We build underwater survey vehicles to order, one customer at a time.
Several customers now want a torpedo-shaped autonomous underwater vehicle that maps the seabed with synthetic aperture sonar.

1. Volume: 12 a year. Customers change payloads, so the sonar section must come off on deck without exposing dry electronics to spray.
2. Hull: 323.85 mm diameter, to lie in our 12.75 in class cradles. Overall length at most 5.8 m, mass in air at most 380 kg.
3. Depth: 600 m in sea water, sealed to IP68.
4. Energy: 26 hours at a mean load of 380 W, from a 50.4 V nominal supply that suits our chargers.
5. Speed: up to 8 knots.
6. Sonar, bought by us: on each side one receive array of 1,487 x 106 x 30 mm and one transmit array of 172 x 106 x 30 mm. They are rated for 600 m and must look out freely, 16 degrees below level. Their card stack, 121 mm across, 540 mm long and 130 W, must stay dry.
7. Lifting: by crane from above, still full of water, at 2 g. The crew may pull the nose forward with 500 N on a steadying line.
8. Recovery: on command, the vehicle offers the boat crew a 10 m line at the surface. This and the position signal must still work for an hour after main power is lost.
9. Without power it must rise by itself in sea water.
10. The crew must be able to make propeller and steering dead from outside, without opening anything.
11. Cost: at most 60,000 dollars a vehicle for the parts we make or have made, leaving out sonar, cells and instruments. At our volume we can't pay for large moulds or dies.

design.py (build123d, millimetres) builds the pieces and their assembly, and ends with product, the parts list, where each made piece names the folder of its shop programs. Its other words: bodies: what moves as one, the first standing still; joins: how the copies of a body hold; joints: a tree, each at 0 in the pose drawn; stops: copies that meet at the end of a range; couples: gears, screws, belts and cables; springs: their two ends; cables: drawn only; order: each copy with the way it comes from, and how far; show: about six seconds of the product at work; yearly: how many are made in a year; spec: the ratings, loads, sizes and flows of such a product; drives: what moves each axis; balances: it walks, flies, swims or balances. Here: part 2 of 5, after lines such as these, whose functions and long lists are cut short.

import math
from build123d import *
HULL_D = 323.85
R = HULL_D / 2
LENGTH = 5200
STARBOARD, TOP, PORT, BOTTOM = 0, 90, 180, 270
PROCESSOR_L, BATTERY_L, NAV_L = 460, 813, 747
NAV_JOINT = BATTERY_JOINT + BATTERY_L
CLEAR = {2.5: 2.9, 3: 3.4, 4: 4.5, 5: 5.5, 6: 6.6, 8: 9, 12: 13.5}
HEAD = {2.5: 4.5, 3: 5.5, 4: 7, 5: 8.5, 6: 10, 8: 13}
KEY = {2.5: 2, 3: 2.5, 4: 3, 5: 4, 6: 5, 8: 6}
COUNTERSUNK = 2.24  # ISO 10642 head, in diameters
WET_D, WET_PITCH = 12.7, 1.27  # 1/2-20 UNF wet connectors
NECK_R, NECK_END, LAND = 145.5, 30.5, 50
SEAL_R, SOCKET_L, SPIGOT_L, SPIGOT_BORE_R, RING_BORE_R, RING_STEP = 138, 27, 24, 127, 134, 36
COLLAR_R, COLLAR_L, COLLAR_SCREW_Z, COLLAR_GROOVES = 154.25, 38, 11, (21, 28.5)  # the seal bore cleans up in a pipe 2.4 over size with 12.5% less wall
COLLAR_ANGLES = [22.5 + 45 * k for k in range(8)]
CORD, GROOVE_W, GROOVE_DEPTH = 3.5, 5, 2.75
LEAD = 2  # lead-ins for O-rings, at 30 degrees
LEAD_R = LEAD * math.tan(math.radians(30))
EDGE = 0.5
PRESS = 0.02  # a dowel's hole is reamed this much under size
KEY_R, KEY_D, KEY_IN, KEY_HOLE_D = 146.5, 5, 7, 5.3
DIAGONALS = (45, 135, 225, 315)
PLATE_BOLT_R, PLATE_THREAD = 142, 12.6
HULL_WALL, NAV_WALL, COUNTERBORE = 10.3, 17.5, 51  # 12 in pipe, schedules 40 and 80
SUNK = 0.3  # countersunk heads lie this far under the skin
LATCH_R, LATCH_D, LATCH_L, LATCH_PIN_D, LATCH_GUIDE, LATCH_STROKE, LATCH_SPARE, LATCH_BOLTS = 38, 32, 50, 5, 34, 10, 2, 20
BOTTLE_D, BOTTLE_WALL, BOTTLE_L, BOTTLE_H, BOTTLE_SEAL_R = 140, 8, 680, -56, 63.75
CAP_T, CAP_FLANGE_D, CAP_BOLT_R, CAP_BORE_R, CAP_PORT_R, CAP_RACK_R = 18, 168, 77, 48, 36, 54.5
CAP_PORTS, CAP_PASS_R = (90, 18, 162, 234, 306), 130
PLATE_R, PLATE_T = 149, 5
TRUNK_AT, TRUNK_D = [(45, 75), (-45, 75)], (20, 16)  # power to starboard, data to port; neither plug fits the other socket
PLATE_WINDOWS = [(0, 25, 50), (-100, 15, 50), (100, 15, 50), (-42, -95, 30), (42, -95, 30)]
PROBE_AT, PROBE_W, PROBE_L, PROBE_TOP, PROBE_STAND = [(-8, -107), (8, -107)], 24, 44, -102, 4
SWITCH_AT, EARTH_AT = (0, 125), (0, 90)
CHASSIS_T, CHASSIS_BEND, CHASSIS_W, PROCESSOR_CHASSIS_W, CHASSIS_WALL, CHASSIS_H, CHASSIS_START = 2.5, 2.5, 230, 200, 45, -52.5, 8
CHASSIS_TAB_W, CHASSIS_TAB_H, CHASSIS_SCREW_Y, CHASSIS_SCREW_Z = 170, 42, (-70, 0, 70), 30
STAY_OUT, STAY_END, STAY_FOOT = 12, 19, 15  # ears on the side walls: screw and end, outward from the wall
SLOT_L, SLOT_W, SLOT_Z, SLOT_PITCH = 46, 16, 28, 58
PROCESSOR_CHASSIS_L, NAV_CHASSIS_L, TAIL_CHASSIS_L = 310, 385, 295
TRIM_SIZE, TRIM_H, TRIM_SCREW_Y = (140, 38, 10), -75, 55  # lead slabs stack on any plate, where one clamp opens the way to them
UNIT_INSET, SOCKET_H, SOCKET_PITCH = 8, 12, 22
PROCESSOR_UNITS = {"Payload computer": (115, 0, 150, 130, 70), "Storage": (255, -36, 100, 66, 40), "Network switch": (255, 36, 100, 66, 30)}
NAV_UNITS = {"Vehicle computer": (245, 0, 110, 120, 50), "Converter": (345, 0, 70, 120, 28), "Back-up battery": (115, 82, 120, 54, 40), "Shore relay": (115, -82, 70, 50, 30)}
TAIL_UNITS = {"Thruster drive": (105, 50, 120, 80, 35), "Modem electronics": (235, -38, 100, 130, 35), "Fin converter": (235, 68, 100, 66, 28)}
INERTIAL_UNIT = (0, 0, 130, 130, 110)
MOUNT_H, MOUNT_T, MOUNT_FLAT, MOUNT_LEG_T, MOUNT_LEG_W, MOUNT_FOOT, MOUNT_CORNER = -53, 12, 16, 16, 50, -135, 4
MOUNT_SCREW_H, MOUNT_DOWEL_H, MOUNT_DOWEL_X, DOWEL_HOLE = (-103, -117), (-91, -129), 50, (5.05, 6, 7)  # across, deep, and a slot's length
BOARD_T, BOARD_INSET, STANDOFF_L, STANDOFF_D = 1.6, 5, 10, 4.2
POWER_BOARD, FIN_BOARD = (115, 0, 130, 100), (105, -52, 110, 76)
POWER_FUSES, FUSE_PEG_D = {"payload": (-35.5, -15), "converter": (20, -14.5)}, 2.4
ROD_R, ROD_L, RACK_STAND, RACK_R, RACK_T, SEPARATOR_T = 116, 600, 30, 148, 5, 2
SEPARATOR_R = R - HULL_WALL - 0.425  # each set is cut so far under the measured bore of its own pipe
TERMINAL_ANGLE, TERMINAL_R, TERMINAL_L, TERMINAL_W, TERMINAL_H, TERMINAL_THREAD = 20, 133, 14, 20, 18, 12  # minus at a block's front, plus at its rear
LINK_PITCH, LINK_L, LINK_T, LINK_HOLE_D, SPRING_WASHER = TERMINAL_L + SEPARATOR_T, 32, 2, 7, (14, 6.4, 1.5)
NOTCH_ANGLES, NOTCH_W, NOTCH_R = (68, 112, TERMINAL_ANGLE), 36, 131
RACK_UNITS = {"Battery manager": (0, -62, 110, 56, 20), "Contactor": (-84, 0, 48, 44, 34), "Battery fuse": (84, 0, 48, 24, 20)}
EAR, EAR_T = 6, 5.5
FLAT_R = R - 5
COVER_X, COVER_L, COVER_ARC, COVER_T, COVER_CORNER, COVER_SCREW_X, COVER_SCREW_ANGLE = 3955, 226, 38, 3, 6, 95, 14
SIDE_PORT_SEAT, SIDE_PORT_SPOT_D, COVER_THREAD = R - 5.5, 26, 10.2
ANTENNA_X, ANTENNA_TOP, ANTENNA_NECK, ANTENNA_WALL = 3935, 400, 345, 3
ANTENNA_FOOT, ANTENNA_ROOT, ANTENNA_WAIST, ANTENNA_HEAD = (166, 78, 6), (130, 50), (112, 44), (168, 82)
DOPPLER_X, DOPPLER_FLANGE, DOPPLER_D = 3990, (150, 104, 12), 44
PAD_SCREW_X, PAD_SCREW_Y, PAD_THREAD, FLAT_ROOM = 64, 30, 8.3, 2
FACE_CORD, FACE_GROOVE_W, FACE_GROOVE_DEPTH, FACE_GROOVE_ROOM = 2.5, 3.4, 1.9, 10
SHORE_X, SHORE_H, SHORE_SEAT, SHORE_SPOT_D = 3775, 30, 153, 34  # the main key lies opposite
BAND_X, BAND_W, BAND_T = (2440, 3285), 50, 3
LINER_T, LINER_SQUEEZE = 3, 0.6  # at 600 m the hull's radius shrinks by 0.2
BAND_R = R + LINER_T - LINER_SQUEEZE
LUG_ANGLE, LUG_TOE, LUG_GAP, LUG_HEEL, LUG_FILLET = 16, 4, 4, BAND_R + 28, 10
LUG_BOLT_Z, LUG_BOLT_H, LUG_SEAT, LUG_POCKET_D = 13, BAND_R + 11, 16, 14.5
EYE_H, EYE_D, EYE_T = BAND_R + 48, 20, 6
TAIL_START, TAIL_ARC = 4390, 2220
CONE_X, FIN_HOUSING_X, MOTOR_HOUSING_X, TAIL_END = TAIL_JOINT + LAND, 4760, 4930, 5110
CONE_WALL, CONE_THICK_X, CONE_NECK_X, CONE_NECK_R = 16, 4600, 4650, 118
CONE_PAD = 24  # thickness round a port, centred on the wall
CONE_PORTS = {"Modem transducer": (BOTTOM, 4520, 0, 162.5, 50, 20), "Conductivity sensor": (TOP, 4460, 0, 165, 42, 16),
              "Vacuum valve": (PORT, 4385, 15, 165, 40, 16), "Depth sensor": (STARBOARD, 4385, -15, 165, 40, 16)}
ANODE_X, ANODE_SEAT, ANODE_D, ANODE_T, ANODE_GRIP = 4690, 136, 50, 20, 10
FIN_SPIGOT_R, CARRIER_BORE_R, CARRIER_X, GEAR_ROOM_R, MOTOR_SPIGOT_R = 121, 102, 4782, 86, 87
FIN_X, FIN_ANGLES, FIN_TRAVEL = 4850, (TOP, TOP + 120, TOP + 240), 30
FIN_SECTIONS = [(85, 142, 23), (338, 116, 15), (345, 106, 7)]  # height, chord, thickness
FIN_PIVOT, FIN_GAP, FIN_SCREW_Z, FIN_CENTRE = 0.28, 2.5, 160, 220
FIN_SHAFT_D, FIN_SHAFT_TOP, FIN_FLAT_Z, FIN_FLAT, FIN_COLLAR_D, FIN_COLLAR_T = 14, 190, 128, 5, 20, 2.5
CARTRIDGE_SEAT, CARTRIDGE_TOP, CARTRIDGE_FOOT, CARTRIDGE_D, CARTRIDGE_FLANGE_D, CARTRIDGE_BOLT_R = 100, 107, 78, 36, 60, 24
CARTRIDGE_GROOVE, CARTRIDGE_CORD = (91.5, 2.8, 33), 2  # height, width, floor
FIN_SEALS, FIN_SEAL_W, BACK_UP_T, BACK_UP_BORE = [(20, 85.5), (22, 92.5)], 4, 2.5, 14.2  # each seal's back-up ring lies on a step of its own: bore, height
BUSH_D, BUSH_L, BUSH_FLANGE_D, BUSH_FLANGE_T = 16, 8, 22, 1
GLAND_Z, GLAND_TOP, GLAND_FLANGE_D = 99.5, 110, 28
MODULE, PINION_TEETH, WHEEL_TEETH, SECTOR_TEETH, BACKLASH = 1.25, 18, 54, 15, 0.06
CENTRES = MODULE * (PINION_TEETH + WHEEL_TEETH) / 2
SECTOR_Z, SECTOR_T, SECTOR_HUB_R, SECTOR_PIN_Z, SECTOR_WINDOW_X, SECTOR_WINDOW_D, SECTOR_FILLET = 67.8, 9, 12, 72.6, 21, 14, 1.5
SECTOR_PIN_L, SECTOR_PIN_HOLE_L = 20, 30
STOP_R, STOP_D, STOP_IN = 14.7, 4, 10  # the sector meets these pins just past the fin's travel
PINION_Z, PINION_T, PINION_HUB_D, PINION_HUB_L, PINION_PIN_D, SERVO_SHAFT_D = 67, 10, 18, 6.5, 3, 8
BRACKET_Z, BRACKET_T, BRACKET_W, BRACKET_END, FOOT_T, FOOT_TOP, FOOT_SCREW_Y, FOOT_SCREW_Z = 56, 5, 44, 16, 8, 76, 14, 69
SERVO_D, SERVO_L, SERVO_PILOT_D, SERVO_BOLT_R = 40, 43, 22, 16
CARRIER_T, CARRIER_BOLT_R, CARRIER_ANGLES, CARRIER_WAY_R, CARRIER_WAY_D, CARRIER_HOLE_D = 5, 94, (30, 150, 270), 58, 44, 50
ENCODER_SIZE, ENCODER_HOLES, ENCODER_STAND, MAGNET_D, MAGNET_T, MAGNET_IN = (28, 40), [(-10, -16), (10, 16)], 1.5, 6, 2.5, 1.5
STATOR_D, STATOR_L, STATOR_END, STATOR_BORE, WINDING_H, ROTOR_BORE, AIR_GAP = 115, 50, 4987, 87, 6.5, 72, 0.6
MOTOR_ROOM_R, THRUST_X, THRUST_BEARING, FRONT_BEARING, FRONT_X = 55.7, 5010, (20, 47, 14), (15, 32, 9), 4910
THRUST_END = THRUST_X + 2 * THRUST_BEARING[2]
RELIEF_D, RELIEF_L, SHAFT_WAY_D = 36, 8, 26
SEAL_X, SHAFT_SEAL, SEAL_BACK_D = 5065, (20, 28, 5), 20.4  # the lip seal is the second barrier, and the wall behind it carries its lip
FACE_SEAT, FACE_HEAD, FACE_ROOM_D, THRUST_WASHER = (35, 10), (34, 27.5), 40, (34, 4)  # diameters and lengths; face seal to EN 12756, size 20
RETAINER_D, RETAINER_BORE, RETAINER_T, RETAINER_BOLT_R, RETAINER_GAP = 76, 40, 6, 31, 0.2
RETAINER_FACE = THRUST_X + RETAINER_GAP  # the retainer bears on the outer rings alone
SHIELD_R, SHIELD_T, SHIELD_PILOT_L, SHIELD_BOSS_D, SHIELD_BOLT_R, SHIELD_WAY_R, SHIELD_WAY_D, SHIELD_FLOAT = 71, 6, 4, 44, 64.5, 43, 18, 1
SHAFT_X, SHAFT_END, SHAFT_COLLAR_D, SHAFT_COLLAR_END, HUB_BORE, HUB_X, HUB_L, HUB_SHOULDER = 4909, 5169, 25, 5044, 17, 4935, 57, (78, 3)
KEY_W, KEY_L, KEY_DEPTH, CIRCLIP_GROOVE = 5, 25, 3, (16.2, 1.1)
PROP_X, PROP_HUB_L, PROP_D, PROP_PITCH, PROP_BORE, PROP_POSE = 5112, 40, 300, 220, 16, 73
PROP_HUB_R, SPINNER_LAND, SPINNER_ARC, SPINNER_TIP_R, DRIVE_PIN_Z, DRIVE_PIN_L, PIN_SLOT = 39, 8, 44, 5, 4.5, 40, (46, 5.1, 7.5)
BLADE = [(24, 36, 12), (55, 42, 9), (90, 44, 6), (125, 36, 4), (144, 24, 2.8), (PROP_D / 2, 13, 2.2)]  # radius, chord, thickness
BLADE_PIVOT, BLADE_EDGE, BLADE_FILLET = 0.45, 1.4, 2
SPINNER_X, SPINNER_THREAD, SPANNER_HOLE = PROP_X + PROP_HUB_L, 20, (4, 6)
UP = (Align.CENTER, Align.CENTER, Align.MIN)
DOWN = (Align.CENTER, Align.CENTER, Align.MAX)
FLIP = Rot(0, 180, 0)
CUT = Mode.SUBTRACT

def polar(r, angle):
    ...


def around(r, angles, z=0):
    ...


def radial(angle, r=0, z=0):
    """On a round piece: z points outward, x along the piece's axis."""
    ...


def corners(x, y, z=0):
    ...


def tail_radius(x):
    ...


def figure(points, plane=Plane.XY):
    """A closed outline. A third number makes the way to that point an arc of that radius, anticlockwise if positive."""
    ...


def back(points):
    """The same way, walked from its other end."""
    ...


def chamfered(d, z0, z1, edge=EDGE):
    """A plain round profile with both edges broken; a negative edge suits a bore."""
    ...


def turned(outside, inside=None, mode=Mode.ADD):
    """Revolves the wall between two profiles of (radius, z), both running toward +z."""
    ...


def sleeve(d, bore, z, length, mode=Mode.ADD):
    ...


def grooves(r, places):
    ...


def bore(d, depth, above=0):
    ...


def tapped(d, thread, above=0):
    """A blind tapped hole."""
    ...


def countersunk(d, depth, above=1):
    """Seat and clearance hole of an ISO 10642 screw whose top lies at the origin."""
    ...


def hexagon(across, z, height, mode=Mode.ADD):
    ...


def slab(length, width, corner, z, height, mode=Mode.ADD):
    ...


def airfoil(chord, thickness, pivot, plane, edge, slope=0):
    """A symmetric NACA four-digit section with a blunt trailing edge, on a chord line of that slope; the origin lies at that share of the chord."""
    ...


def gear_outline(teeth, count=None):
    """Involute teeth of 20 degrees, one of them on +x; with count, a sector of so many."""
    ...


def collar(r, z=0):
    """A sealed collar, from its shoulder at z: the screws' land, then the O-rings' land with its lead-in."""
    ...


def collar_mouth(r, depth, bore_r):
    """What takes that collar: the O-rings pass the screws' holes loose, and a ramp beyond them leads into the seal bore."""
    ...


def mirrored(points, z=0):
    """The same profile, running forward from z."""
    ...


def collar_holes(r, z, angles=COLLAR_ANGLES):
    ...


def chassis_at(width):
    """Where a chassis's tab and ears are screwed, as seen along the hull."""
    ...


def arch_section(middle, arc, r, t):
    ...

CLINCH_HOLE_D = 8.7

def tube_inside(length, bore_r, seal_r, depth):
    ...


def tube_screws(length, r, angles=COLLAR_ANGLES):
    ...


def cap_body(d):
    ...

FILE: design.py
def make_sonar_aft_cap():
    with BuildPart() as cap:
        cap_body(CAP_FLANGE_D)
        with Locations((0, -BOTTLE_H, -CAP_T)):  # the flange passes the payload's aft ring
            Cylinder(CAP_PASS_R, CAP_T + COLLAR_L, align=UP, mode=Mode.INTERSECT)
        with Locations(*around(CAP_PORT_R, CAP_PORTS)):
            bore(WET_D, CAP_T)
        with Locations(*around(CAP_BOLT_R, DIAGONALS)):
            bore(CLEAR[5], CAP_T)
    return cap.part


# ---------------------------------------------------------------- dry hull
def hull_tube(module_l, wall):
    """12 in pipe, bored at both ends for the rings' collars."""
    length = module_l - 2 * LAND
    turned([(R, 0), (R, length)], tube_inside(length, R - wall, COLLAR_R, COUNTERBORE))
    with Locations(*tube_screws(length, R)):
        countersunk(6, 12)


def make_processor_hull():
    with BuildPart() as tube:
        hull_tube(PROCESSOR_L, HULL_WALL)
    return tube.part


def make_battery_hull():
    with BuildPart() as tube:
        hull_tube(BATTERY_L, HULL_WALL)
    return tube.part


NAV_X = NAV_JOINT + LAND
# milled flats: angle, station, length, sealed opening
NAV_FLATS = [(BOTTOM, DOPPLER_X, DOPPLER_FLANGE[0], DOPPLER_D), (TOP, ANTENNA_X, ANTENNA_FOOT[0], 0)]
SIDE_PORTS = [radial(a, SIDE_PORT_SEAT, COVER_X - NAV_X) for a in (PORT, STARBOARD)]
COVER_SCREWS = [radial(i * COVER_SCREW_ANGLE, R + COVER_T, COVER_L / 2 + j * COVER_SCREW_X) for i in (-1, 1) for j in (-1, 1)]
COVER_PLACES = [Pos(0, 0, COVER_X - COVER_L / 2 - NAV_X) * Rot(0, 0, a) for a in (PORT, STARBOARD)]
COVER_HOLES = [place * screw * Pos(0, 0, -COVER_T) for place in COVER_PLACES for screw in COVER_SCREWS]
SHORE_PORTS = [radial(a, SHORE_SEAT, SHORE_X - NAV_X) * Pos(0, side * SHORE_H) for a, side in ((PORT, 1), (STARBOARD, -1))]  # shore connector, main key


def make_navigation_hull():
    with BuildPart() as tube:
        hull_tube(NAV_L, NAV_WALL)
        for angle, x, length, opening in NAV_FLATS:
            flat = radial(angle, FLAT_R, x - NAV_X)
            with Locations(flat):
                Box(length + 2 * FLAT_ROOM, R, NAV_WALL, align=UP, mode=CUT)
                bore(opening or 16, NAV_WALL)
                with Locations(*corners(PAD_SCREW_X, PAD_SCREW_Y)):
                    tapped(5, PAD_THREAD)
            if opening:
                with BuildSketch(Plane(flat)):
                    Circle((opening + FACE_GROOVE_ROOM + FACE_GROOVE_W) / 2)
                    Circle((opening + FACE_GROOVE_ROOM - FACE_GROOVE_W) / 2, mode=CUT)
                extrude(amount=-FACE_GROOVE_DEPTH, mode=CUT)
        with Locations(*SIDE_PORTS):
            Cylinder(SIDE_PORT_SPOT_D / 2, NAV_WALL, align=UP, mode=CUT)
            bore(16, NAV_WALL)
        with Locations(*COVER_HOLES):
            tapped(4, COVER_THREAD)
        with Locations(*SHORE_PORTS):
            Cylinder(SHORE_SPOT_D / 2, NAV_WALL, align=UP, mode=CUT)
            bore(20, NAV_WALL)
    return tube.part


def make_port_cover():
    """Lies on the skin over a blanked sensor port."""
    with BuildPart() as cover:
        extrude(arch_section(0, COVER_ARC, R, COVER_T), COVER_L, dir=(0, 0, 1))
        fillet([edge for edge in cover.edges() if abs(edge.length - COVER_T) < 0.01], COVER_CORNER)
        with Locations(*COVER_SCREWS):
            countersunk(4, COVER_T + 1)
    return cover.part


def mast(inset, foot):
    """Blade and head of the antenna's fairing, that far inside the skin."""
    rows = [(foot, ANTENNA_ROOT), (ANTENNA_NECK - 12 + inset, ANTENNA_WAIST), (ANTENNA_NECK + 6 + inset, ANTENNA_HEAD), (ANTENNA_TOP - 5 - inset / 2, ANTENNA_HEAD),
            (ANTENNA_TOP - inset, [size - 10 for size in ANTENNA_HEAD])]
    sections = []
    for z, (chord, width) in rows:
        with BuildSketch(Plane.XY.offset(z - FLAT_R), mode=Mode.PRIVATE) as sketch:
            Ellipse(chord / 2 - inset, width / 2 - inset)
        sections.append(sketch.sketch)
    return sections


def make_antenna_fairing():
    length, width, thick = ANTENNA_FOOT
    with BuildPart() as fairing:
        slab(length, width, 12, 0, thick)
        loft(mast(0, FLAT_R + 1), ruled=True)
        loft(mast(ANTENNA_WALL, FLAT_R - 1), ruled=True, mode=CUT)
        with Locations(*corners(PAD_SCREW_X, PAD_SCREW_Y, thick)):
            countersunk(5, thick)
        with Locations((30, 0, ANTENNA_TOP - FLAT_R), Pos(ANTENNA_ROOT[0] / 2, 0, 14) * Rot(0, 90, 0)):  # vent and drain
            bore(6, 8, 1)
    return fairing.part


def band_ring(inner, thickness, open_angle):
    with BuildPart() as band:
        with BuildSketch():
            Circle(inner + thickness)
            Circle(inner, mode=CUT)
            add(figure([(0, 0), polar(HULL_D, TOP - open_angle), polar(HULL_D, TOP + open_angle)]), mode=CUT)
        extrude(amount=BAND_W / 2, both=True)
    return band.part


def make_lifting_band():
    """A strap round the hull; a lug is butt-welded to each end."""
    return band_ring(BAND_R, BAND_T, LUG_ANGLE)


def make_band_liner():
    """Keeps the band tight as the hull shrinks, and the steel off the aluminium; as sold, before it is squeezed, and without its ribs"""
    return band_ring(BAND_R - LINER_T, LINER_T, 1)


LUG_BOLT, LUG_NUT = Pos(LUG_SEAT, LUG_BOLT_H, LUG_BOLT_Z) * Rot(0, 90, 0), Pos(0, LUG_BOLT_H, -LUG_BOLT_Z) * Rot(0, -90, 0)


def lug_outline():
    top = EYE_H + BAND_W / 2
    with BuildSketch() as sketch:
        add(figure([polar(BAND_R + LUG_TOE, TOP - LUG_ANGLE), (EYE_T, LUG_HEEL), (EYE_T, top), (0, top), (0, LUG_HEEL),
                    (LUG_GAP / 2, math.sqrt(BAND_R**2 - (LUG_GAP / 2) ** 2)), (*polar(BAND_R, TOP - LUG_ANGLE), -BAND_R)]))
        fillet(sketch.vertices().sort_by_distance((EYE_T, LUG_HEEL, 0))[0], LUG_FILLET)
    return sketch.sketch


def make_band_lug():
    """Two of these bear on each other at the eye, and their bolts draw the strap tight; the wide foot leads the lift into the strap."""
    with BuildPart() as lug:
        extrude(lug_outline(), BAND_W / 2, both=True)
        with BuildSketch(Plane.YZ), Locations((EYE_H, 0)):
            Rectangle(BAND_W, BAND_W, align=(Align.MIN, Align.CENTER))
            Circle(BAND_W / 2, mode=CUT)
            Circle(EYE_D / 2)
        extrude(amount=EYE_T + 1, mode=CUT)
        with Locations(LUG_BOLT):
            bore(CLEAR[8], LUG_SEAT)
            Cylinder(LUG_POCKET_D / 2, BAND_W, align=UP, mode=CUT)
        with Locations(LUG_NUT):
            bore(8, BAND_W)
    return lug.part


# ---------------------------------------------------------------- plates, chassis and battery rack
TRIM_AT = [(side * TRIM_SCREW_Y, TRIM_H) for side in (-1, 1)]
PLATE_TAPPED = [*[(*at, d) for at, d in zip(TRUNK_AT, TRUNK_D)], *[(*at, 5) for at in (*chassis_at(CHASSIS_W), *TRIM_AT, EARTH_AT)], *[(*at, 3) for at in PROBE_AT], (*SWITCH_AT, 8)]


def plate_outline():
    with BuildSketch() as sketch:
        Circle(PLATE_R)
        with Locations(*around(PLATE_BOLT_R, DIAGONALS)):
            Circle(CLEAR[6] / 2, mode=CUT)
        with Locations(*around(ROD_R, DIAGONALS)):
            Circle(CLEAR[8] / 2, mode=CUT)
        for x, y, d in PLATE_WINDOWS:
            with Locations((x, y)):
                Circle(d / 2, mode=CUT)
    return sketch.sketch


def tapped_plate(outline, thickness, holes):
    with BuildPart() as plate:
        extrude(outline, thickness)
        for x, y, d in holes:
            with Locations((x, y, thickness)):
                bore(d, thickness)
    return plate.part


def make_module_plate():
    """Closes a module's end, and carries its trunk sockets and trim."""
    return tapped_plate(plate_outline(), PLATE_T, PLATE_TAPPED)


def unit_screws(x, y, length, width, *_):
    return [Pos(x, y) * p for p in corners(length / 2 - UNIT_INSET, width / 2 - UNIT_INSET)]


def board_screws(x, y, length, width):
    return [Pos(x, y) * p for p in corners(length / 2 - BOARD_INSET, width / 2 - BOARD_INSET)]


def chassis_holes(units, board):
    """Holes in a chassis's deck: x, y, diameter."""
    holes = [(p.position.X, p.position.Y, CLEAR[4]) for unit in units.values() for p in unit_screws(*unit)]
    return holes + [(p.position.X, p.position.Y, STANDOFF_D) for p in (board_screws(*board) if board else [])]


def chassis_screws(width):
    return [Pos(CHASSIS_T, y, CHASSIS_SCREW_Z) * Rot(0, 90, 0) for y, _ in chassis_at(width)]


def chassis_slots(length):
    count = int((length - 20) // SLOT_PITCH)
    return [(length + CHASSIS_START) / 2 + (k - (count - 1) / 2) * SLOT_PITCH for k in range(count)]


def chassis(length, width, units, board=None):
    """A slotted tray that stands out from a plate: its front tab and an ear on each wall are screwed to it."""
    t, r, half = CHASSIS_T, CHASSIS_BEND, width / 2
    side = lambda y, way, top: [(y + way * (r + t), t), (y + way * t, t + r, -way * r), (y + way * t, top), (y, top), (y, t + r), (y + way * (r + t), 0, way * (r + t))]
    with BuildPart() as tray:
        extrude(figure([*side(-half, 1, CHASSIS_WALL), *back(side(half, -1, CHASSIS_WALL))], Plane.YZ.offset(CHASSIS_START)), length - CHASSIS_START, dir=(1, 0, 0))
        extrude(figure([(CHASSIS_START, t), *side(0, 1, CHASSIS_TAB_H), (CHASSIS_START, 0)], Plane.XZ), CHASSIS_TAB_W / 2, both=True)
        for way in (-1, 1):
            ear = [(x, way * (half - t + y), *[way * arc for arc in arcs]) for x, y, *arcs in [(CHASSIS_START, t), *side(0, 1, STAY_END + t), (CHASSIS_START, 0)]]
            extrude(figure(ear, Plane.XY.offset(STAY_FOOT)), CHASSIS_WALL - STAY_FOOT, dir=(0, 0, 1))
        with BuildSketch(Plane.XZ), Locations(*[(x, SLOT_Z) for x in chassis_slots(length)]):
            SlotOverall(SLOT_L, SLOT_W)
        extrude(amount=half, both=True, mode=CUT)
        with Locations(*chassis_screws(width)):
            bore(CLEAR[5], t)
        for x, y, d in chassis_holes(units, board):
            with Locations((x, y, t)):
                bore(d, t)
    return tray.part


def make_processor_chassis():
    return chassis(PROCESSOR_CHASSIS_L, PROCESSOR_CHASSIS_W, PROCESSOR_UNITS)


def make_navigation_chassis():
    return chassis(NAV_CHASSIS_L, CHASSIS_W, NAV_UNITS, POWER_BOARD)


def make_tail_chassis():
    return chassis(TAIL_CHASSIS_L, CHASSIS_W, TAIL_UNITS, FIN_BOARD)


MOUNT_SCREWS = [Pos(MOUNT_FLAT + MOUNT_LEG_T, 0, h) * Rot(0, 90, 0) for h in MOUNT_SCREW_H]
MOUNT_DOWELS = [*[Pos(MOUNT_FLAT, 0, h) * Rot(0, -90, 0) for h in MOUNT_DOWEL_H], *[Pos(side * MOUNT_DOWEL_X, 0, MOUNT_H) for side in (-1, 1)]]


def make_inertial_mount():
    """Makes one rigid body of the inertial unit and the Doppler log, so that their calibration holds."""
    with BuildPart() as mount:
        slab(*INERTIAL_UNIT[2:4], MOUNT_CORNER, MOUNT_H - MOUNT_T, MOUNT_T)
        with Locations((MOUNT_FLAT, 0, MOUNT_FOOT)):
            Box(MOUNT_LEG_T, MOUNT_LEG_W, MOUNT_H - MOUNT_T - MOUNT_FOOT, align=(Align.MIN, Align.CENTER, Align.MIN))
        with Locations(*MOUNT_SCREWS):
            bore(CLEAR[6], MOUNT_LEG_T)
        with Locations(*MOUNT_DOWELS):
            bore(KEY_D - PRESS, KEY_IN)
        with Locations(*[Pos(0, 0, MOUNT_H) * p for p in unit_screws(*INERTIAL_UNIT)]):
            bore(CLEAR[4], MOUNT_T)
    return mount.part


def rack_outline(r, centre_d):
    """A disc of the battery rack, with the tie rods' holes, two cable ways and a notch for the links."""
    with BuildSketch() as sketch:
        Circle(r)
        Circle(centre_d / 2, mode=CUT)
        with Locations(*around(ROD_R, DIAGONALS)):
            Circle(4.2, mode=CUT)
        with Locations(*[Rot(0, 0, a) * Pos(NOTCH_R, 0) for a in NOTCH_ANGLES]):
            RectangleRounded(NOTCH_W, NOTCH_W, 6, align=(Align.MIN, Align.CENTER), mode=CUT)
    return sketch.sketch


RACK_TAPPED = [(x + side * (length / 2 + EAR), y, 4) for x, y, length, *_ in RACK_UNITS.values() for side in (-1, 1)]


def make_rack_plate():
    return tapped_plate(rack_outline(RACK_R, 44), RACK_T, RACK_TAPPED)


def make_cell_separator():
    """Insulates block from block, and carries the rack on the hull's bore."""
    with BuildPart() as separator:
        extrude(rack_outline(SEPARATOR_R, 24), SEPARATOR_T)
    return separator.part


def make_cell_link():
    """Bolted from one block's plus to the next one's minus; 40 mm2 of tinned copper."""
    with BuildPart() as link:
        with BuildSketch():
            RectangleRounded(LINK_L, TERMINAL_W, 4)
            with GridLocations(LINK_PITCH, 1, 2, 1):
                Circle(LINK_HOLE_D / 2, mode=CUT)
        extrude(amount=LINK_T)
    return link.part


# ---------------------------------------------------------------- tail
def skin(x, origin):
    """The way along the tail's arc to that station, on a piece whose z = 0 lies at origin."""
    return tail_radius(x), x - origin, TAIL_ARC


def socket_end(bore_r, r, z):
    return mirrored(collar_mouth(r, COLLAR_L + 2, bore_r), z)


def taper_screws(joint, origin):
    """Heads of the screws of a tail joint, sunk until their rear rim is flush."""
    x = joint - COLLAR_SCREW_Z
    return [radial(a, round(tail_radius(x + 7) - SUNK, 1), x - origin) for a in COLLAR_ANGLES]


def taper_collar(r):
    grooves(r, [-z - GROOVE_W for z in COLLAR_GROOVES])
    with Locations(*collar_holes(r, -COLLAR_SCREW_Z)):
        tapped(6, TAPER_THREAD)


TAPER_THREAD, TAPER_RISE = 13.9, 5.5
CONE_L = FIN_HOUSING_X - CONE_X
CONE_OUTSIDE = [(R, 0), (R, TAIL_START - CONE_X), skin(FIN_HOUSING_X, CONE_X)]
CONE_CORE = [(R - CONE_WALL, TAIL_START - CONE_X), (tail_radius(CONE_THICK_X) - CONE_WALL, CONE_THICK_X - CONE_X, TAIL_ARC), (CONE_NECK_R, CONE_NECK_X - CONE_X)]
CONE_SCREWS = [radial(a, R - SUNK, COLLAR_SCREW_Z) for a in COLLAR_ANGLES]
ANODE_PLACE = radial(BOTTOM, ANODE_SEAT, ANODE_X - CONE_X)


def port_place(angle, x, sideways, seat, *_):
    return radial(angle, seat, x - CONE_X) * Pos(0, sideways)


def make_tail_cone():
    with BuildPart() as cone:
        turned(CONE_OUTSIDE, [*collar_mouth(COLLAR_R, COUNTERBORE, R - CONE_WALL), *CONE_CORE, *socket_end(CONE_NECK_R, FIN_SPIGOT_R, CONE_L)])
        with Locations(*CONE_SCREWS):
            countersunk(6, 12)
        with Locations(*taper_screws(FIN_HOUSING_X, CONE_X)):
            countersunk(6, 14, TAPER_RISE)
        for port in CONE_PORTS.values():
            with Locations(port_place(*port)):
                Cylinder(port[4] / 2, CONE_PAD, align=DOWN)
                bore(port[5], CONE_PAD + 1, 1)
        with Locations(ANODE_PLACE):
            Cylinder(ANODE_D / 2 + 1, 15, align=UP, mode=CUT)
            tapped(6, 11.6)
    return cone.part


FIN_HOUSING_L = MOTOR_HOUSING_X - FIN_HOUSING_X
FIN_HOUSING_OUTSIDE = [*mirrored(collar(FIN_SPIGOT_R)), (tail_radius(FIN_HOUSING_X), 0), skin(MOTOR_HOUSING_X, FIN_HOUSING_X)]
FIN_HOUSING_INSIDE = [(CARRIER_BORE_R + 1, -COLLAR_L), (CARRIER_BORE_R, 1 - COLLAR_L), (CARRIER_BORE_R, CARRIER_X - FIN_HOUSING_X), (GEAR_ROOM_R, CARRIER_X - FIN_HOUSING_X),
                      *socket_end(GEAR_ROOM_R, MOTOR_SPIGOT_R, FIN_HOUSING_L)]
FIN_SEATS = [radial(a, CARTRIDGE_SEAT, FIN_X - FIN_HOUSING_X) for a in FIN_ANGLES]
CARRIER_HOLES = [p * FLIP for p in around(CARRIER_BOLT_R, CARRIER_ANGLES, CARRIER_X - FIN_HOUSING_X)]
SEAT_THREAD, CARRIER_THREAD = 10.2, 8.4


def make_fin_housing():
    with BuildPart() as housing:
        turned(FIN_HOUSING_OUTSIDE, FIN_HOUSING_INSIDE)
        taper_collar(FIN_SPIGOT_R)
        with Locations(*taper_screws(MOTOR_HOUSING_X, FIN_HOUSING_X)):
            countersunk(6, 12, TAPER_RISE)
        with Locations(*FIN_SEATS):
            Cylinder(CARTRIDGE_FLANGE_D / 2 + EDGE, 25, align=UP, mode=CUT)
            bore(CARTRIDGE_D, 20)
            Cone(CARTRIDGE_D / 2, CARTRIDGE_D / 2 + LEAD_R / 2, LEAD / 2, align=DOWN, mode=CUT)
            with Locations(*around(CARTRIDGE_BOLT_R, DIAGONALS)):
                tapped(4, SEAT_THREAD)
        with Locations(*CARRIER_HOLES):
            tapped(5, CARRIER_THREAD)
    return housing.part


MOTOR_HOUSING_L = TAIL_END - MOTOR_HOUSING_X
MOTOR_HOUSING_OUTSIDE = [*mirrored(collar(MOTOR_SPIGOT_R)), (tail_radius(MOTOR_HOUSING_X), 0), skin(TAIL_END, MOTOR_HOUSING_X)]
WASHER_X = PROP_X - THRUST_WASHER[1]
HEAD_X = WASHER_X - FACE_HEAD[1]
SEAT_X = HEAD_X - FACE_SEAT[1]
MOTOR_HOUSING_INSIDE = [(r, x - MOTOR_HOUSING_X) for r, x in [
    (STATOR_D / 2 + 1.025, MOTOR_HOUSING_X - COLLAR_L), (STATOR_D / 2 + 0.025, MOTOR_HOUSING_X - COLLAR_L + 1), (STATOR_D / 2 + 0.025, STATOR_END), (MOTOR_ROOM_R, STATOR_END), (MOTOR_ROOM_R, RETAINER_FACE),
    (THRUST_BEARING[1] / 2 + EDGE, RETAINER_FACE), (THRUST_BEARING[1] / 2, RETAINER_FACE + EDGE), (THRUST_BEARING[1] / 2, THRUST_END), (RELIEF_D / 2, THRUST_END), (RELIEF_D / 2, THRUST_END + RELIEF_L),
    (SEAL_BACK_D / 2, THRUST_END + RELIEF_L), (SEAL_BACK_D / 2, SEAL_X), (SHAFT_SEAL[1] / 2, SEAL_X), (SHAFT_SEAL[1] / 2, SEAT_X - EDGE), (SHAFT_SEAL[1] / 2 + LEAD_R / 4, SEAT_X),
    (FACE_SEAT[0] / 2, SEAT_X), (FACE_SEAT[0] / 2, HEAD_X - LEAD), (FACE_SEAT[0] / 2 + LEAD_R, HEAD_X), (FACE_ROOM_D / 2, HEAD_X), (FACE_ROOM_D / 2, TAIL_END - EDGE), (FACE_ROOM_D / 2 + EDGE, TAIL_END)]]
SHIELD_HOLES = [p * FLIP for p in around(SHIELD_BOLT_R, DIAGONALS, -COLLAR_L)]
RETAINER_HOLES = [p * FLIP for p in around(RETAINER_BOLT_R, DIAGONALS, RETAINER_FACE - MOTOR_HOUSING_X)]
MOTOR_THREAD = 11.4


def make_motor_housing():
    with BuildPart() as housing:
        turned(MOTOR_HOUSING_OUTSIDE, MOTOR_HOUSING_INSIDE)
        taper_collar(MOTOR_SPIGOT_R)
        with Locations(*SHIELD_HOLES, *RETAINER_HOLES):
            tapped(5, MOTOR_THREAD)
    return housing.part


SHIELD_X = MOTOR_HOUSING_X - COLLAR_L
SHIELD_END = FRONT_X + FRONT_BEARING[2] + 1 - SHIELD_X
SHIELD_OUTSIDE = [(SHIELD_R - EDGE, -SHIELD_T), (SHIELD_R, EDGE - SHIELD_T), (SHIELD_R, 0), (STATOR_D / 2, 0), (STATOR_D / 2, SHIELD_PILOT_L - EDGE), (STATOR_D / 2 - EDGE, SHIELD_PILOT_L),
                  (SHIELD_BOSS_D / 2, SHIELD_PILOT_L), (SHIELD_BOSS_D / 2, SHIELD_END - EDGE), (SHIELD_BOSS_D / 2 - EDGE, SHIELD_END)]
SHIELD_INSIDE = [(SHAFT_WAY_D / 2, -SHIELD_T), (SHAFT_WAY_D / 2, FRONT_X - SHIELD_FLOAT - SHIELD_X), (FRONT_BEARING[1] / 2, FRONT_X - SHIELD_FLOAT - SHIELD_X),
                 (FRONT_BEARING[1] / 2, SHIELD_END - EDGE), (FRONT_BEARING[1] / 2 + EDGE, SHIELD_END)]


def make_end_shield():
    with BuildPart() as shield:
        turned(SHIELD_OUTSIDE, SHIELD_INSIDE)
        with Locations(*around(SHIELD_BOLT_R, DIAGONALS)):
            bore(CLEAR[5], SHIELD_T)
        with Locations(*around(SHIELD_WAY_R, CARRIER_ANGLES, SHIELD_PILOT_L)):  # the motor's leads pass here
            bore(SHIELD_WAY_D, SHIELD_T + SHIELD_PILOT_L)
    return shield.part


RETAINER_OUTSIDE, RETAINER_INSIDE = chamfered(RETAINER_D, 0, RETAINER_T), chamfered(RETAINER_BORE, 0, RETAINER_T, -EDGE)


def make_bearing_retainer():
    with BuildPart() as retainer:
        turned(RETAINER_OUTSIDE, RETAINER_INSIDE)
        with Locations(*around(RETAINER_BOLT_R, DIAGONALS, RETAINER_T)):
            bore(CLEAR[5], RETAINER_T)
    return retainer.part


HUB_END = HUB_X + HUB_L
SHAFT_OUTSIDE = [(d / 2, x - SHAFT_X) for d, x in [
    (FRONT_BEARING[0] - 1, SHAFT_X), (FRONT_BEARING[0], SHAFT_X + EDGE), (FRONT_BEARING[0], FRONT_X + FRONT_BEARING[2]), (HUB_BORE - 0.02, FRONT_X + FRONT_BEARING[2]), (HUB_BORE - 0.02, HUB_END),
    (THRUST_BEARING[0] - 1.4, HUB_END), (THRUST_BEARING[0], HUB_END + 0.7), (THRUST_BEARING[0], THRUST_END), (SHAFT_COLLAR_D, THRUST_END), (SHAFT_COLLAR_D, SHAFT_COLLAR_END), (SHAFT_SEAL[0], SHAFT_COLLAR_END),
    (SHAFT_SEAL[0], WASHER_X - LEAD / 2), (SHAFT_SEAL[0] - LEAD_R, WASHER_X), (PROP_BORE - 0.04, WASHER_X), (PROP_BORE - 0.04, SPINNER_X - 4.5), (PROP_BORE - 1.04, SPINNER_X - 4), (12, SPINNER_X - 4), (12, SHAFT_END - 1.2), (9.6, SHAFT_END)]]
KEYWAY = radial(0, HUB_BORE / 2 - KEY_DEPTH, HUB_X + HUB_L / 2 - SHAFT_X)

DRIVE_PIN_PLACE = radial(90, PROP_BORE / 2, PROP_X + DRIVE_PIN_Z - SHAFT_X)


def make_propeller_shaft():
    """The face seal takes the sea; the lip seal behind it runs unloaded on the ground land."""
    with BuildPart() as shaft:
        turned(SHAFT_OUTSIDE)
        sleeve(HUB_BORE + 2, CIRCLIP_GROOVE[0], HUB_X - CIRCLIP_GROOVE[1] - SHAFT_X, CIRCLIP_GROOVE[1], CUT)  # DIN 471
        with BuildSketch(Plane(KEYWAY)):  # DIN 6885 A
            SlotOverall(KEY_L, KEY_W)
        extrude(amount=KEY_W, mode=CUT)
        with Locations(DRIVE_PIN_PLACE):
            bore(5 - PRESS, PROP_BORE + 1, 1)
    return shaft.part


WASHER_OUTSIDE = chamfered(THRUST_WASHER[0], 0, THRUST_WASHER[1])


def make_thrust_washer():
    """Spreads the spinner's clamp from the shaft's narrow shoulder over the hub's face, and backs the face seal's head."""
    with BuildPart() as washer:
        turned(WASHER_OUTSIDE, [(PROP_BORE / 2, z) for z in (0, THRUST_WASHER[1])])
    return washer.part


HUB_OUTSIDE = [(ROTOR_BORE / 2 - 0.015 - EDGE, 0), (ROTOR_BORE / 2 - 0.015, EDGE), (ROTOR_BORE / 2 - 0.015, HUB_L - HUB_SHOULDER[1]), (HUB_SHOULDER[0] / 2, HUB_L - HUB_SHOULDER[1]), (HUB_SHOULDER[0] / 2, HUB_L)]
HUB_INSIDE = chamfered(HUB_BORE, 0, HUB_L, -0.3)
HUB_KEYWAY = HUB_BORE / 2 + 2.3


def make_rotor_hub():
    with BuildPart() as hub:
        turned(HUB_OUTSIDE, HUB_INSIDE)
        Box(HUB_KEYWAY, KEY_W, HUB_L, align=(Align.MIN, Align.CENTER, Align.MIN), mode=CUT)
    return hub.part


def blade_plane(r):
    return Plane((r, 0, PROP_HUB_L / 2), x_dir=(0, -1, 0), z_dir=(-1, 0, 0))


def blade_slope(r):
    return PROP_PITCH / (2 * math.pi * max(r, PROP_HUB_R))


def propeller_blade():
    """Along +x; each section's thickness is laid off along the shaft."""
    sections = []
    for r, chord, thickness in BLADE:
        slope = blade_slope(r)
        sections.append(airfoil(chord / math.hypot(1, slope), thickness * math.hypot(1, slope), BLADE_PIVOT, blade_plane(r), BLADE_EDGE, slope))
    return loft(sections, mode=Mode.PRIVATE)


def bladed_hub():
    with BuildPart() as hub:
        Cylinder(PROP_HUB_R, PROP_HUB_L, align=UP, rotation=(0, 0, 90))
        with PolarLocations(0, 2):
            add(propeller_blade())
        fillet(hub.edges(Select.NEW), BLADE_FILLET)
    return hub.part


def make_propeller():
    """Two blades, left-handed, so that the water's drag tightens the spinner; 8 knots take 1,300 rpm and 7.4 N m."""
    with BuildPart() as propeller:
        add(bladed_hub())
        turned(chamfered(PROP_BORE, 0, PROP_HUB_L, -EDGE), mode=CUT)
        with BuildSketch():  # takes the drive pin
            SlotOverall(*PIN_SLOT[:2], rotation=90)
        extrude(amount=PIN_SLOT[2], mode=CUT)
    return propeller.part


SPINNER_OUTSIDE = [(PROP_HUB_R, 0), (PROP_HUB_R, SPINNER_LAND), (SPINNER_TIP_R, LENGTH - SPINNER_X, SPINNER_ARC)]
SPANNER_HOLES = [radial(a, PROP_HUB_R, SPINNER_LAND / 2) for a in (0, 180)]


def make_spinner():
    """The propeller's nut; it goes on with thread lock."""
    with BuildPart() as spinner:
        turned(SPINNER_OUTSIDE)
        with Locations(FLIP):
            tapped(12, SPINNER_THREAD)
        with Locations(*SPANNER_HOLES):  # for a hook spanner
            bore(*SPANNER_HOLE)
    return spinner.part


# ---------------------------------------------------------------- fins and their drives: z runs outward from the hull's axis, x aft
def make_fin():
    with BuildPart() as fin:
        loft([airfoil(chord, thickness, FIN_PIVOT, Plane.XY.offset(z), 1.6) for z, chord, thickness in FIN_SECTIONS], ruled=True)
        fore, aft = [(x, tail_radius(FIN_X + x) + FIN_GAP) for x in (-60, 120)]
        revolve(figure([(fore[0], 0), (aft[0], 0), aft, (*fore, TAIL_ARC)]), Axis.X, mode=CUT)  # the root follows the hull
        with BuildPart(mode=CUT):  # socket with a flat
            Cylinder(FIN_SHAFT_D / 2 + 0.1, FIN_SHAFT_TOP, align=UP)
            with Locations((0, FIN_FLAT + 0.1, FIN_FLAT_Z + 1)):
                Box(FIN_SHAFT_D, FIN_SHAFT_D, FIN_SHAFT_TOP, align=(Align.CENTER, Align.MIN, Align.MIN), mode=CUT)
        with Locations(FIN_SCREW):
            countersunk(5, 6, 2)
    return fin.part


FIN_SCREW = Pos(0, 9.8, FIN_SCREW_Z) * Rot(-90, 0, 0)
FIN_COLLAR_Z = GLAND_TOP + BUSH_FLANGE_T
FIN_SHAFT_R = FIN_SHAFT_D / 2 - 0.015
FIN_SHAFT_OUTSIDE = [(FIN_SHAFT_R - LEAD_R / 2, SECTOR_Z), (FIN_SHAFT_R, SECTOR_Z + LEAD / 2), (FIN_SHAFT_R, FIN_COLLAR_Z), (FIN_COLLAR_D / 2, FIN_COLLAR_Z), (FIN_COLLAR_D / 2, FIN_COLLAR_Z + FIN_COLLAR_T),
                     (FIN_SHAFT_R, FIN_COLLAR_Z + FIN_COLLAR_T), (FIN_SHAFT_R, FIN_SHAFT_TOP - 1), (FIN_SHAFT_R - 1, FIN_SHAFT_TOP)]


def make_fin_shaft():
    """Turned from strain-hardened bar (C700); plunge-ground where it runs in its seals and bushes."""
    with BuildPart() as shaft:
        turned(FIN_SHAFT_OUTSIDE)
        with Locations((0, FIN_FLAT, FIN_FLAT_Z)):
            Box(FIN_SHAFT_D, FIN_SHAFT_D, FIN_SHAFT_TOP, align=(Align.CENTER, Align.MIN, Align.MIN), mode=CUT)
        with Locations(radial(90, FIN_FLAT, FIN_SCREW_Z)):
            bore(5, FIN_SHAFT_D)
        with Locations(radial(0, FIN_SHAFT_D / 2, SECTOR_PIN_Z)):
            bore(4, FIN_SHAFT_D)
        with Locations(Pos(0, 0, SECTOR_Z) * FLIP):
            bore(MAGNET_D + 0.1, MAGNET_IN)
    return shaft.part


CARTRIDGE_R = CARTRIDGE_D / 2 - 0.02
CARTRIDGE_OUTSIDE = [(CARTRIDGE_R - EDGE, CARTRIDGE_FOOT), (CARTRIDGE_R, CARTRIDGE_FOOT + EDGE), (CARTRIDGE_R, CARTRIDGE_SEAT), (CARTRIDGE_FLANGE_D / 2, CARTRIDGE_SEAT),
                     (CARTRIDGE_FLANGE_D / 2, CARTRIDGE_TOP - EDGE), (CARTRIDGE_FLANGE_D / 2 - EDGE, CARTRIDGE_TOP)]
(INNER_SEAL_D, INNER_STEP), (OUTER_SEAL_D, OUTER_STEP) = FIN_SEALS
CARTRIDGE_INSIDE = [(BUSH_D / 2 + EDGE, CARTRIDGE_FOOT), (BUSH_D / 2, CARTRIDGE_FOOT + EDGE), (BUSH_D / 2, INNER_STEP), (INNER_SEAL_D / 2, INNER_STEP),
                    (INNER_SEAL_D / 2, OUTER_STEP - EDGE), (INNER_SEAL_D / 2 + LEAD_R / 4, OUTER_STEP), (OUTER_SEAL_D / 2, OUTER_STEP),
                    (OUTER_SEAL_D / 2, CARTRIDGE_TOP - LEAD / 2), (OUTER_SEAL_D / 2 + LEAD_R / 2, CARTRIDGE_TOP)]
STOP_HOLES = [p * FLIP for p in around(STOP_R, (90, 270), CARTRIDGE_FOOT)]


def make_fin_cartridge():
    with BuildPart() as cartridge:
        turned(CARTRIDGE_OUTSIDE, CARTRIDGE_INSIDE)
        sleeve(CARTRIDGE_D + 2, CARTRIDGE_GROOVE[2], *CARTRIDGE_GROOVE[:2], CUT)
        with Locations(*around(CARTRIDGE_BOLT_R, DIAGONALS, CARTRIDGE_TOP)):
            countersunk(4, CARTRIDGE_TOP - CARTRIDGE_SEAT)
        with Locations(*STOP_HOLES):
            bore(STOP_D - PRESS, STOP_IN)
    return cartridge.part


GLAND_R = OUTER_SEAL_D / 2 + 0.02
GLAND_OUTSIDE = [(GLAND_R - EDGE, GLAND_Z), (GLAND_R, GLAND_Z + EDGE), (GLAND_R, CARTRIDGE_TOP), (GLAND_FLANGE_D / 2, CARTRIDGE_TOP), (GLAND_FLANGE_D / 2, GLAND_TOP)]
GLAND_INSIDE = [(BUSH_D / 2, GLAND_Z), (BUSH_D / 2, GLAND_TOP - EDGE), (BUSH_D / 2 + EDGE, GLAND_TOP)]


def make_fin_gland():
    """Keeps the seals, and carries the outer bush 25 from the inner one: with the fin hard over at 600 m, friction takes 3 of the drive's 6 N m."""
    with BuildPart() as gland:
        turned(GLAND_OUTSIDE, GLAND_INSIDE)
    return gland.part


def make_fin_sector():
    with BuildPart() as sector:
        extrude(gear_outline(WHEEL_TEETH, SECTOR_TEETH), SECTOR_T)
        Cylinder(SECTOR_HUB_R, SECTOR_T, align=UP)
        fillet([edge for edge in sector.edges().filter_by(Axis.Z) if edge.center().X > 0 and abs(math.hypot(edge.center().X, edge.center().Y) - SECTOR_HUB_R) < 0.01], SECTOR_FILLET)
        with Locations((0, 0, SECTOR_T)):
            bore(FIN_SHAFT_D, SECTOR_T)
            with Locations((SECTOR_WINDOW_X, 0)):  # the pin is driven on into here, until the shaft is free
                bore(SECTOR_WINDOW_D, SECTOR_T)
        with Locations(radial(180, SECTOR_HUB_R, SECTOR_PIN_Z - SECTOR_Z)):
            bore(4, SECTOR_PIN_HOLE_L)
    return sector.part


PINION_PIN_Z = PINION_T + PINION_HUB_L / 2


def make_pinion():
    with BuildPart() as pinion:
        extrude(gear_outline(PINION_TEETH), PINION_T)
        Cylinder(PINION_HUB_D / 2, PINION_T + PINION_HUB_L, align=UP)
        Cylinder(SERVO_SHAFT_D / 2, PINION_T + PINION_HUB_L, align=UP, mode=CUT)
        with Locations(radial(90, PINION_HUB_D / 2, PINION_PIN_Z)):
            bore(PINION_PIN_D, PINION_HUB_D)
    return pinion.part


FOOT_X = CARRIER_X - FIN_X
BRACKET_TOP = BRACKET_Z + BRACKET_T
FOOT_HOLES = [Pos(FOOT_X, side * FOOT_SCREW_Y, FOOT_SCREW_Z) * Rot(0, -90, 0) for side in (-1, 1)]
SERVO_HOLES = [Pos(-CENTRES, 0, BRACKET_TOP) * p for p in around(SERVO_BOLT_R, DIAGONALS)]


def make_servo_bracket():
    with BuildPart() as bracket:
        side = [(FOOT_X, BRACKET_Z), (BRACKET_END, BRACKET_Z), (BRACKET_END, BRACKET_TOP), (FOOT_X + FOOT_T, BRACKET_TOP), (FOOT_X + FOOT_T, FOOT_TOP), (FOOT_X, FOOT_TOP)]
        extrude(figure(side, Plane.XZ), BRACKET_W / 2, both=True)
        with Locations((-CENTRES, 0, BRACKET_TOP)):
            bore(SERVO_PILOT_D, BRACKET_T)
        with Locations(*SERVO_HOLES):
            bore(CLEAR[3], BRACKET_T)
        with Locations(*[(*at, BRACKET_TOP) for at in ENCODER_HOLES]):
            bore(2.5, BRACKET_T)
        with Locations(*FOOT_HOLES):
            bore(5, FOOT_T)
    return bracket.part


def make_servo_carrier():
    with BuildPart() as carrier:
        with BuildSketch():
            Circle(CARRIER_BORE_R - 0.2)
            Circle(CARRIER_HOLE_D / 2, mode=CUT)
            with Locations(*around(CARRIER_WAY_R, CARRIER_ANGLES)):  # cable ways
                Circle(CARRIER_WAY_D / 2, mode=CUT)
            with Locations(*around(CARRIER_BOLT_R, CARRIER_ANGLES), *[Rot(0, 0, a) * Pos(FOOT_SCREW_Z, side * FOOT_SCREW_Y) for a in FIN_ANGLES for side in (-1, 1)]):
                Circle(CLEAR[5] / 2, mode=CUT)
        extrude(amount=CARRIER_T)
    return carrier.part


# ---------------------------------------------------------------- circuit boards, bare
def board(length, width, holes, d, pegs=()):
    with BuildPart() as bare:
        slab(length, width, 2, 0, BOARD_T)
        with Locations(*holes):
            Cylinder(d / 2, BOARD_T, align=UP, mode=CUT)
        for at in pegs:
            with Locations((*at, BOARD_T)):
                bore(FUSE_PEG_D, BOARD_T)
    return bare.part


PROBE_H = PROBE_TOP - PROBE_L / 2
PROBE_HOLES = [(x, y - PROBE_H) for x, y in PROBE_AT]


def make_power_board():
    return board(*POWER_BOARD[2:], board_screws(0, 0, *POWER_BOARD[2:]), 3.2, POWER_FUSES.values())


def make_fin_board():
    return board(*FIN_BOARD[2:], board_screws(0, 0, *FIN_BOARD[2:]), 3.2)


def make_encoder_board():
    return board(*ENCODER_SIZE, ENCODER_HOLES, 2.7)


def make_leak_probe():
    return board(PROBE_W, PROBE_L, PROBE_HOLES, 3.2)


# ---------------------------------------------------------------- standard parts
def shank(d, length):
    tip = min(0.12 * d, 0.6)
    return [(d / 2 - tip, -length), (d / 2, tip - length)]


def make_cap_screw(d, length):
    with BuildPart() as screw:
        turned([*shank(d, length), (d / 2, 0), (HEAD[d] / 2, 0), (HEAD[d] / 2, 0.9 * d), (0.45 * HEAD[d], d)])
        hexagon(KEY[d], 0.45 * d, d, CUT)
    return screw.part


def make_countersunk_screw(d, length):
    with BuildPart() as screw:
        turned([*shank(d, length), (d / 2, -(COUNTERSUNK - 1) * d / 2), (COUNTERSUNK * d / 2, 0)])
        hexagon(KEY[d] - 1, -0.44 * d, d, CUT)
    return screw.part


def make_rod(d, length):
    with BuildPart() as rod:
        turned([*shank(d, length), (d / 2, 0)])
    return rod.part


NUTS = {8: (13, 6.8, 9.2), 12: (18, 10.8, 14.5)}  # across flats, height, height with the nylon insert


def make_nut(d, locking):
    across, height, top = NUTS[d]
    with BuildPart() as nut:
        hexagon(across, 0, height)
        if locking:
            Cylinder(across / 2 - 0.5, top, align=UP)
        Cylinder(d / 2, top, align=UP, mode=CUT)
    return nut.part


def make_grommet(hole, panel):
    r, lip = hole / 2, 1.5
    with BuildPart() as grommet:
        turned([(r + lip, -lip), (r + lip, 0), (r, 0), (r, panel), (r + lip, panel), (r + lip, panel + lip)], chamfered(hole - 4, -lip, panel + lip, -1))
    return grommet.part


def make_sleeve(d, hole, length):
    with BuildPart() as ring:
        sleeve(d, hole, 0, length)
    return ring.part


def make_pin(d, length, edge=None):
    with BuildPart() as pin:
        turned(chamfered(d, 0, length, edge or d / 10))
    return pin.part


# O-rings: bore and cord
O_RINGS = {**{f"{name} O-ring": (2 * (r - GROOVE_DEPTH), CORD) for name, r in
              [("Collar", COLLAR_R), ("Spigot", SEAL_R), ("Cap", BOTTLE_SEAL_R), ("Fin housing", FIN_SPIGOT_R), ("Motor housing", MOTOR_SPIGOT_R)]},
           "Doppler O-ring": (DOPPLER_D + FACE_GROOVE_ROOM - FACE_CORD, FACE_CORD),
           "Cartridge O-ring": (CARTRIDGE_GROOVE[2], CARTRIDGE_CORD)}


def make_o_ring(inside, cord):
    with BuildPart() as ring:
        Torus((inside + cord) / 2, cord / 2)
    return ring.part


def make_clinch_nut():
    with BuildPart() as nut:
        turned([(CLINCH_HOLE_D / 2, -0.9), (CLINCH_HOLE_D / 2, 0), (5.5, 0), (5.5, 4)], [(3, -0.9), (3, 4)])
    return nut.part


def make_inner_ring(d, outside, width):
    return make_sleeve(d + 0.32 * (outside - d), d, width)


def make_outer_ring(d, outside, width):
    """With its balls and cage, which lie back from the faces."""
    cage, rim = (d + 0.32 * (outside - d)) / 2 + 0.3, (outside - 0.3 * (outside - d)) / 2
    with BuildPart() as ring:
        turned(chamfered(outside, 0, width, 0.3), [(rim, 0), (rim, 1), (cage, 1), (cage, width - 1), (rim, width - 1), (rim, width)])
    return ring.part


def make_lip_seal(d, outside, width):
    """Its open side, at +z, faces the sea."""
    r, room = d / 2, (outside - d) / 2
    with BuildPart() as seal:
        section = [(0.25, 0), (0.9, 0), (1, 0.12), (1, 1), (0.72, 1), (0.72, 0.35), (0.4, 0.35), (0.4, 0.92), (0.2, 0.92), (0, 0.75), (0, 0.6), (0.25, 0.3)]
        revolve(figure([(r + a * room, b * width) for a, b in section], Plane.XZ), Axis.Z)
    return seal.part


def make_flanged_bush():
    r, end, shaft = BUSH_D / 2, BUSH_FLANGE_T - BUSH_L, FIN_SHAFT_D / 2 + 0.02
    with BuildPart() as bush:
        turned([(r - 0.25, end), (r, end + 0.6), (r, 0), (BUSH_FLANGE_D / 2, 0), (BUSH_FLANGE_D / 2, BUSH_FLANGE_T)], [(shaft, end), (shaft, BUSH_FLANGE_T)])
    return bush.part


def make_face_seal_seat():
    d, length = FACE_SEAT
    with BuildPart() as seat:
        turned(chamfered(d, 0, length), [(SHAFT_SEAL[0] / 2 + 0.5, z) for z in (0, length)])
    return seat.part


def make_face_seal_head():
    """Its springs press the nose on the seat."""
    (d, length), r = FACE_HEAD, SHAFT_SEAL[0] / 2
    with BuildPart() as head:
        turned([(r + 4, 0), (r + 4, 3), (d / 2, 3), (d / 2, length)], [(r + 1, 0), (r + 1, 6), (r, 6), (r, length)])
    return head.part


def make_clevis_pin(d, length, head_d, head_h):
    with BuildPart() as pin:
        turned([*shank(d, length), (d / 2, 0), (head_d / 2, 0), (head_d / 2, head_h - EDGE), (head_d / 2 - EDGE, head_h)])
    return pin.part


# ring terminals: hole, palm's width and thickness, tube's diameter, reach from the hole
CELL_TERMINAL, EARTH_TERMINAL = (6.4, 12, LINK_T, 7.5, 24), (5.3, 8.5, 1.7, 4.8, 16)


def make_ring_terminal(hole, width, thick, tube, reach):
    """The wire leaves along +x."""
    with BuildPart() as terminal:
        with BuildSketch():
            with Locations((width / 4, 0)):
                SlotOverall(1.5 * width, width)
            Circle(hole / 2, mode=CUT)
        extrude(amount=thick)
        with BuildSketch(Plane.YZ.offset(0.75 * width)), Locations((0, tube / 2 + 0.1)):
            Circle(tube / 2)
        extrude(amount=reach - 0.75 * width)
    return terminal.part


def make_bearing_nut():
    with BuildPart() as nut:  # KM4, M20 x 1
        turned([(13, 0), (16, 1.7), (16, 6)], [(10, 0), (10, 6)])
        with PolarLocations(16, 4):
            Box(4, 4, 6, align=UP, mode=CUT)
    return nut.part


def make_parallel_key():
    with BuildPart() as key:
        with BuildSketch():
            SlotOverall(KEY_L, KEY_W)
        extrude(amount=KEY_W)
    return key.part


def make_circlip():
    inner = CIRCLIP_GROOVE[0] / 2
    with BuildPart() as clip:
        with BuildSketch():
            with Locations((0, 0.45)):
                Circle(inner + 1.85)
            with Locations((-3.35, -inner - 1), (3.35, -inner - 1)):
                Circle(2.2)
                Circle(0.85, mode=CUT)
            Circle(inner, mode=CUT)
            Rectangle(3.3, 2 * inner, align=(Align.CENTER, Align.MAX), mode=CUT)
        extrude(amount=1)
    return clip.part


# ---------------------------------------------------------------- bought units
def make_stator_stack():
    with BuildPart() as stack:
        sleeve(STATOR_D, STATOR_BORE, 0, STATOR_L)
        with PolarLocations(STATOR_BORE / 2, 24):
            Box(2.4, 1.2, STATOR_L, align=UP, mode=CUT)
    return stack.part


def make_stator_windings():
    outer, inner = STATOR_D / 2 - 2.8, STATOR_BORE / 2 + 1.3
    with BuildPart() as windings:
        for z in (-WINDING_H, STATOR_L):
            sleeve(2 * outer, 2 * inner, z, WINDING_H)
        with Locations((0, 0, -WINDING_H), (0, 0, STATOR_L + WINDING_H)), PolarLocations((outer + inner) / 2, 24):
            Box(outer - inner + 2, 1.3, WINDING_H * 1.5, mode=CUT)  # between the coils
    return windings.part


def make_rotor():
    outer = STATOR_BORE / 2 - AIR_GAP
    with BuildPart() as rotor:
        sleeve(2 * outer, ROTOR_BORE, -2, STATOR_L + 4)
        with Locations((0, 0, -2)), PolarLocations(outer, 28):
            Box(7.5, 0.5, STATOR_L + 4, align=UP, mode=CUT)  # between the magnets
    return rotor.part


def make_servo_case():
    with BuildPart() as case:
        turned([(SERVO_D / 2 - 2, -SERVO_L), (SERVO_D / 2, 2 - SERVO_L), (SERVO_D / 2, -21), (SERVO_D / 2 - 0.6, -20.5), (SERVO_D / 2, -20), (SERVO_D / 2, 0), (SERVO_PILOT_D / 2 - 0.01, 0), (SERVO_PILOT_D / 2 - 0.01, 3)])
        bore(SERVO_SHAFT_D + 0.1, 10, 3)
        with Locations(*around(SERVO_BOLT_R, DIAGONALS)):
            bore(3, 7)
    return case.part


SERVO_TIP = PINION_Z + PINION_T + PINION_HUB_L - BRACKET_Z


def make_servo_output():
    with BuildPart() as output:
        turned([(SERVO_SHAFT_D / 2, -10), (SERVO_SHAFT_D / 2, 3.5), (6, 3.5), (6, PINION_Z - BRACKET_Z), *[(SERVO_SHAFT_D / 2 - 0.005, z) for z in (PINION_Z - BRACKET_Z, SERVO_TIP)]])
        with Locations(radial(90, SERVO_SHAFT_D / 2, PINION_Z + PINION_PIN_Z - BRACKET_Z)):
            bore(PINION_PIN_D, SERVO_SHAFT_D)
    return output.part


def make_latch_case():
    with BuildPart() as case:
        turned([(LATCH_D / 2, 0), (LATCH_D / 2, LATCH_L - 8), (8, LATCH_L - 6), (8, LATCH_L)])
        with Locations((0, 0, LATCH_L)):
            bore(LATCH_PIN_D + 0.1, LATCH_STROKE + LATCH_GUIDE)
        with Locations(*[Pos(side * LATCH_BOLTS / 2, 0) * FLIP for side in (-1, 1)]):
            bore(4, 10)
    return case.part
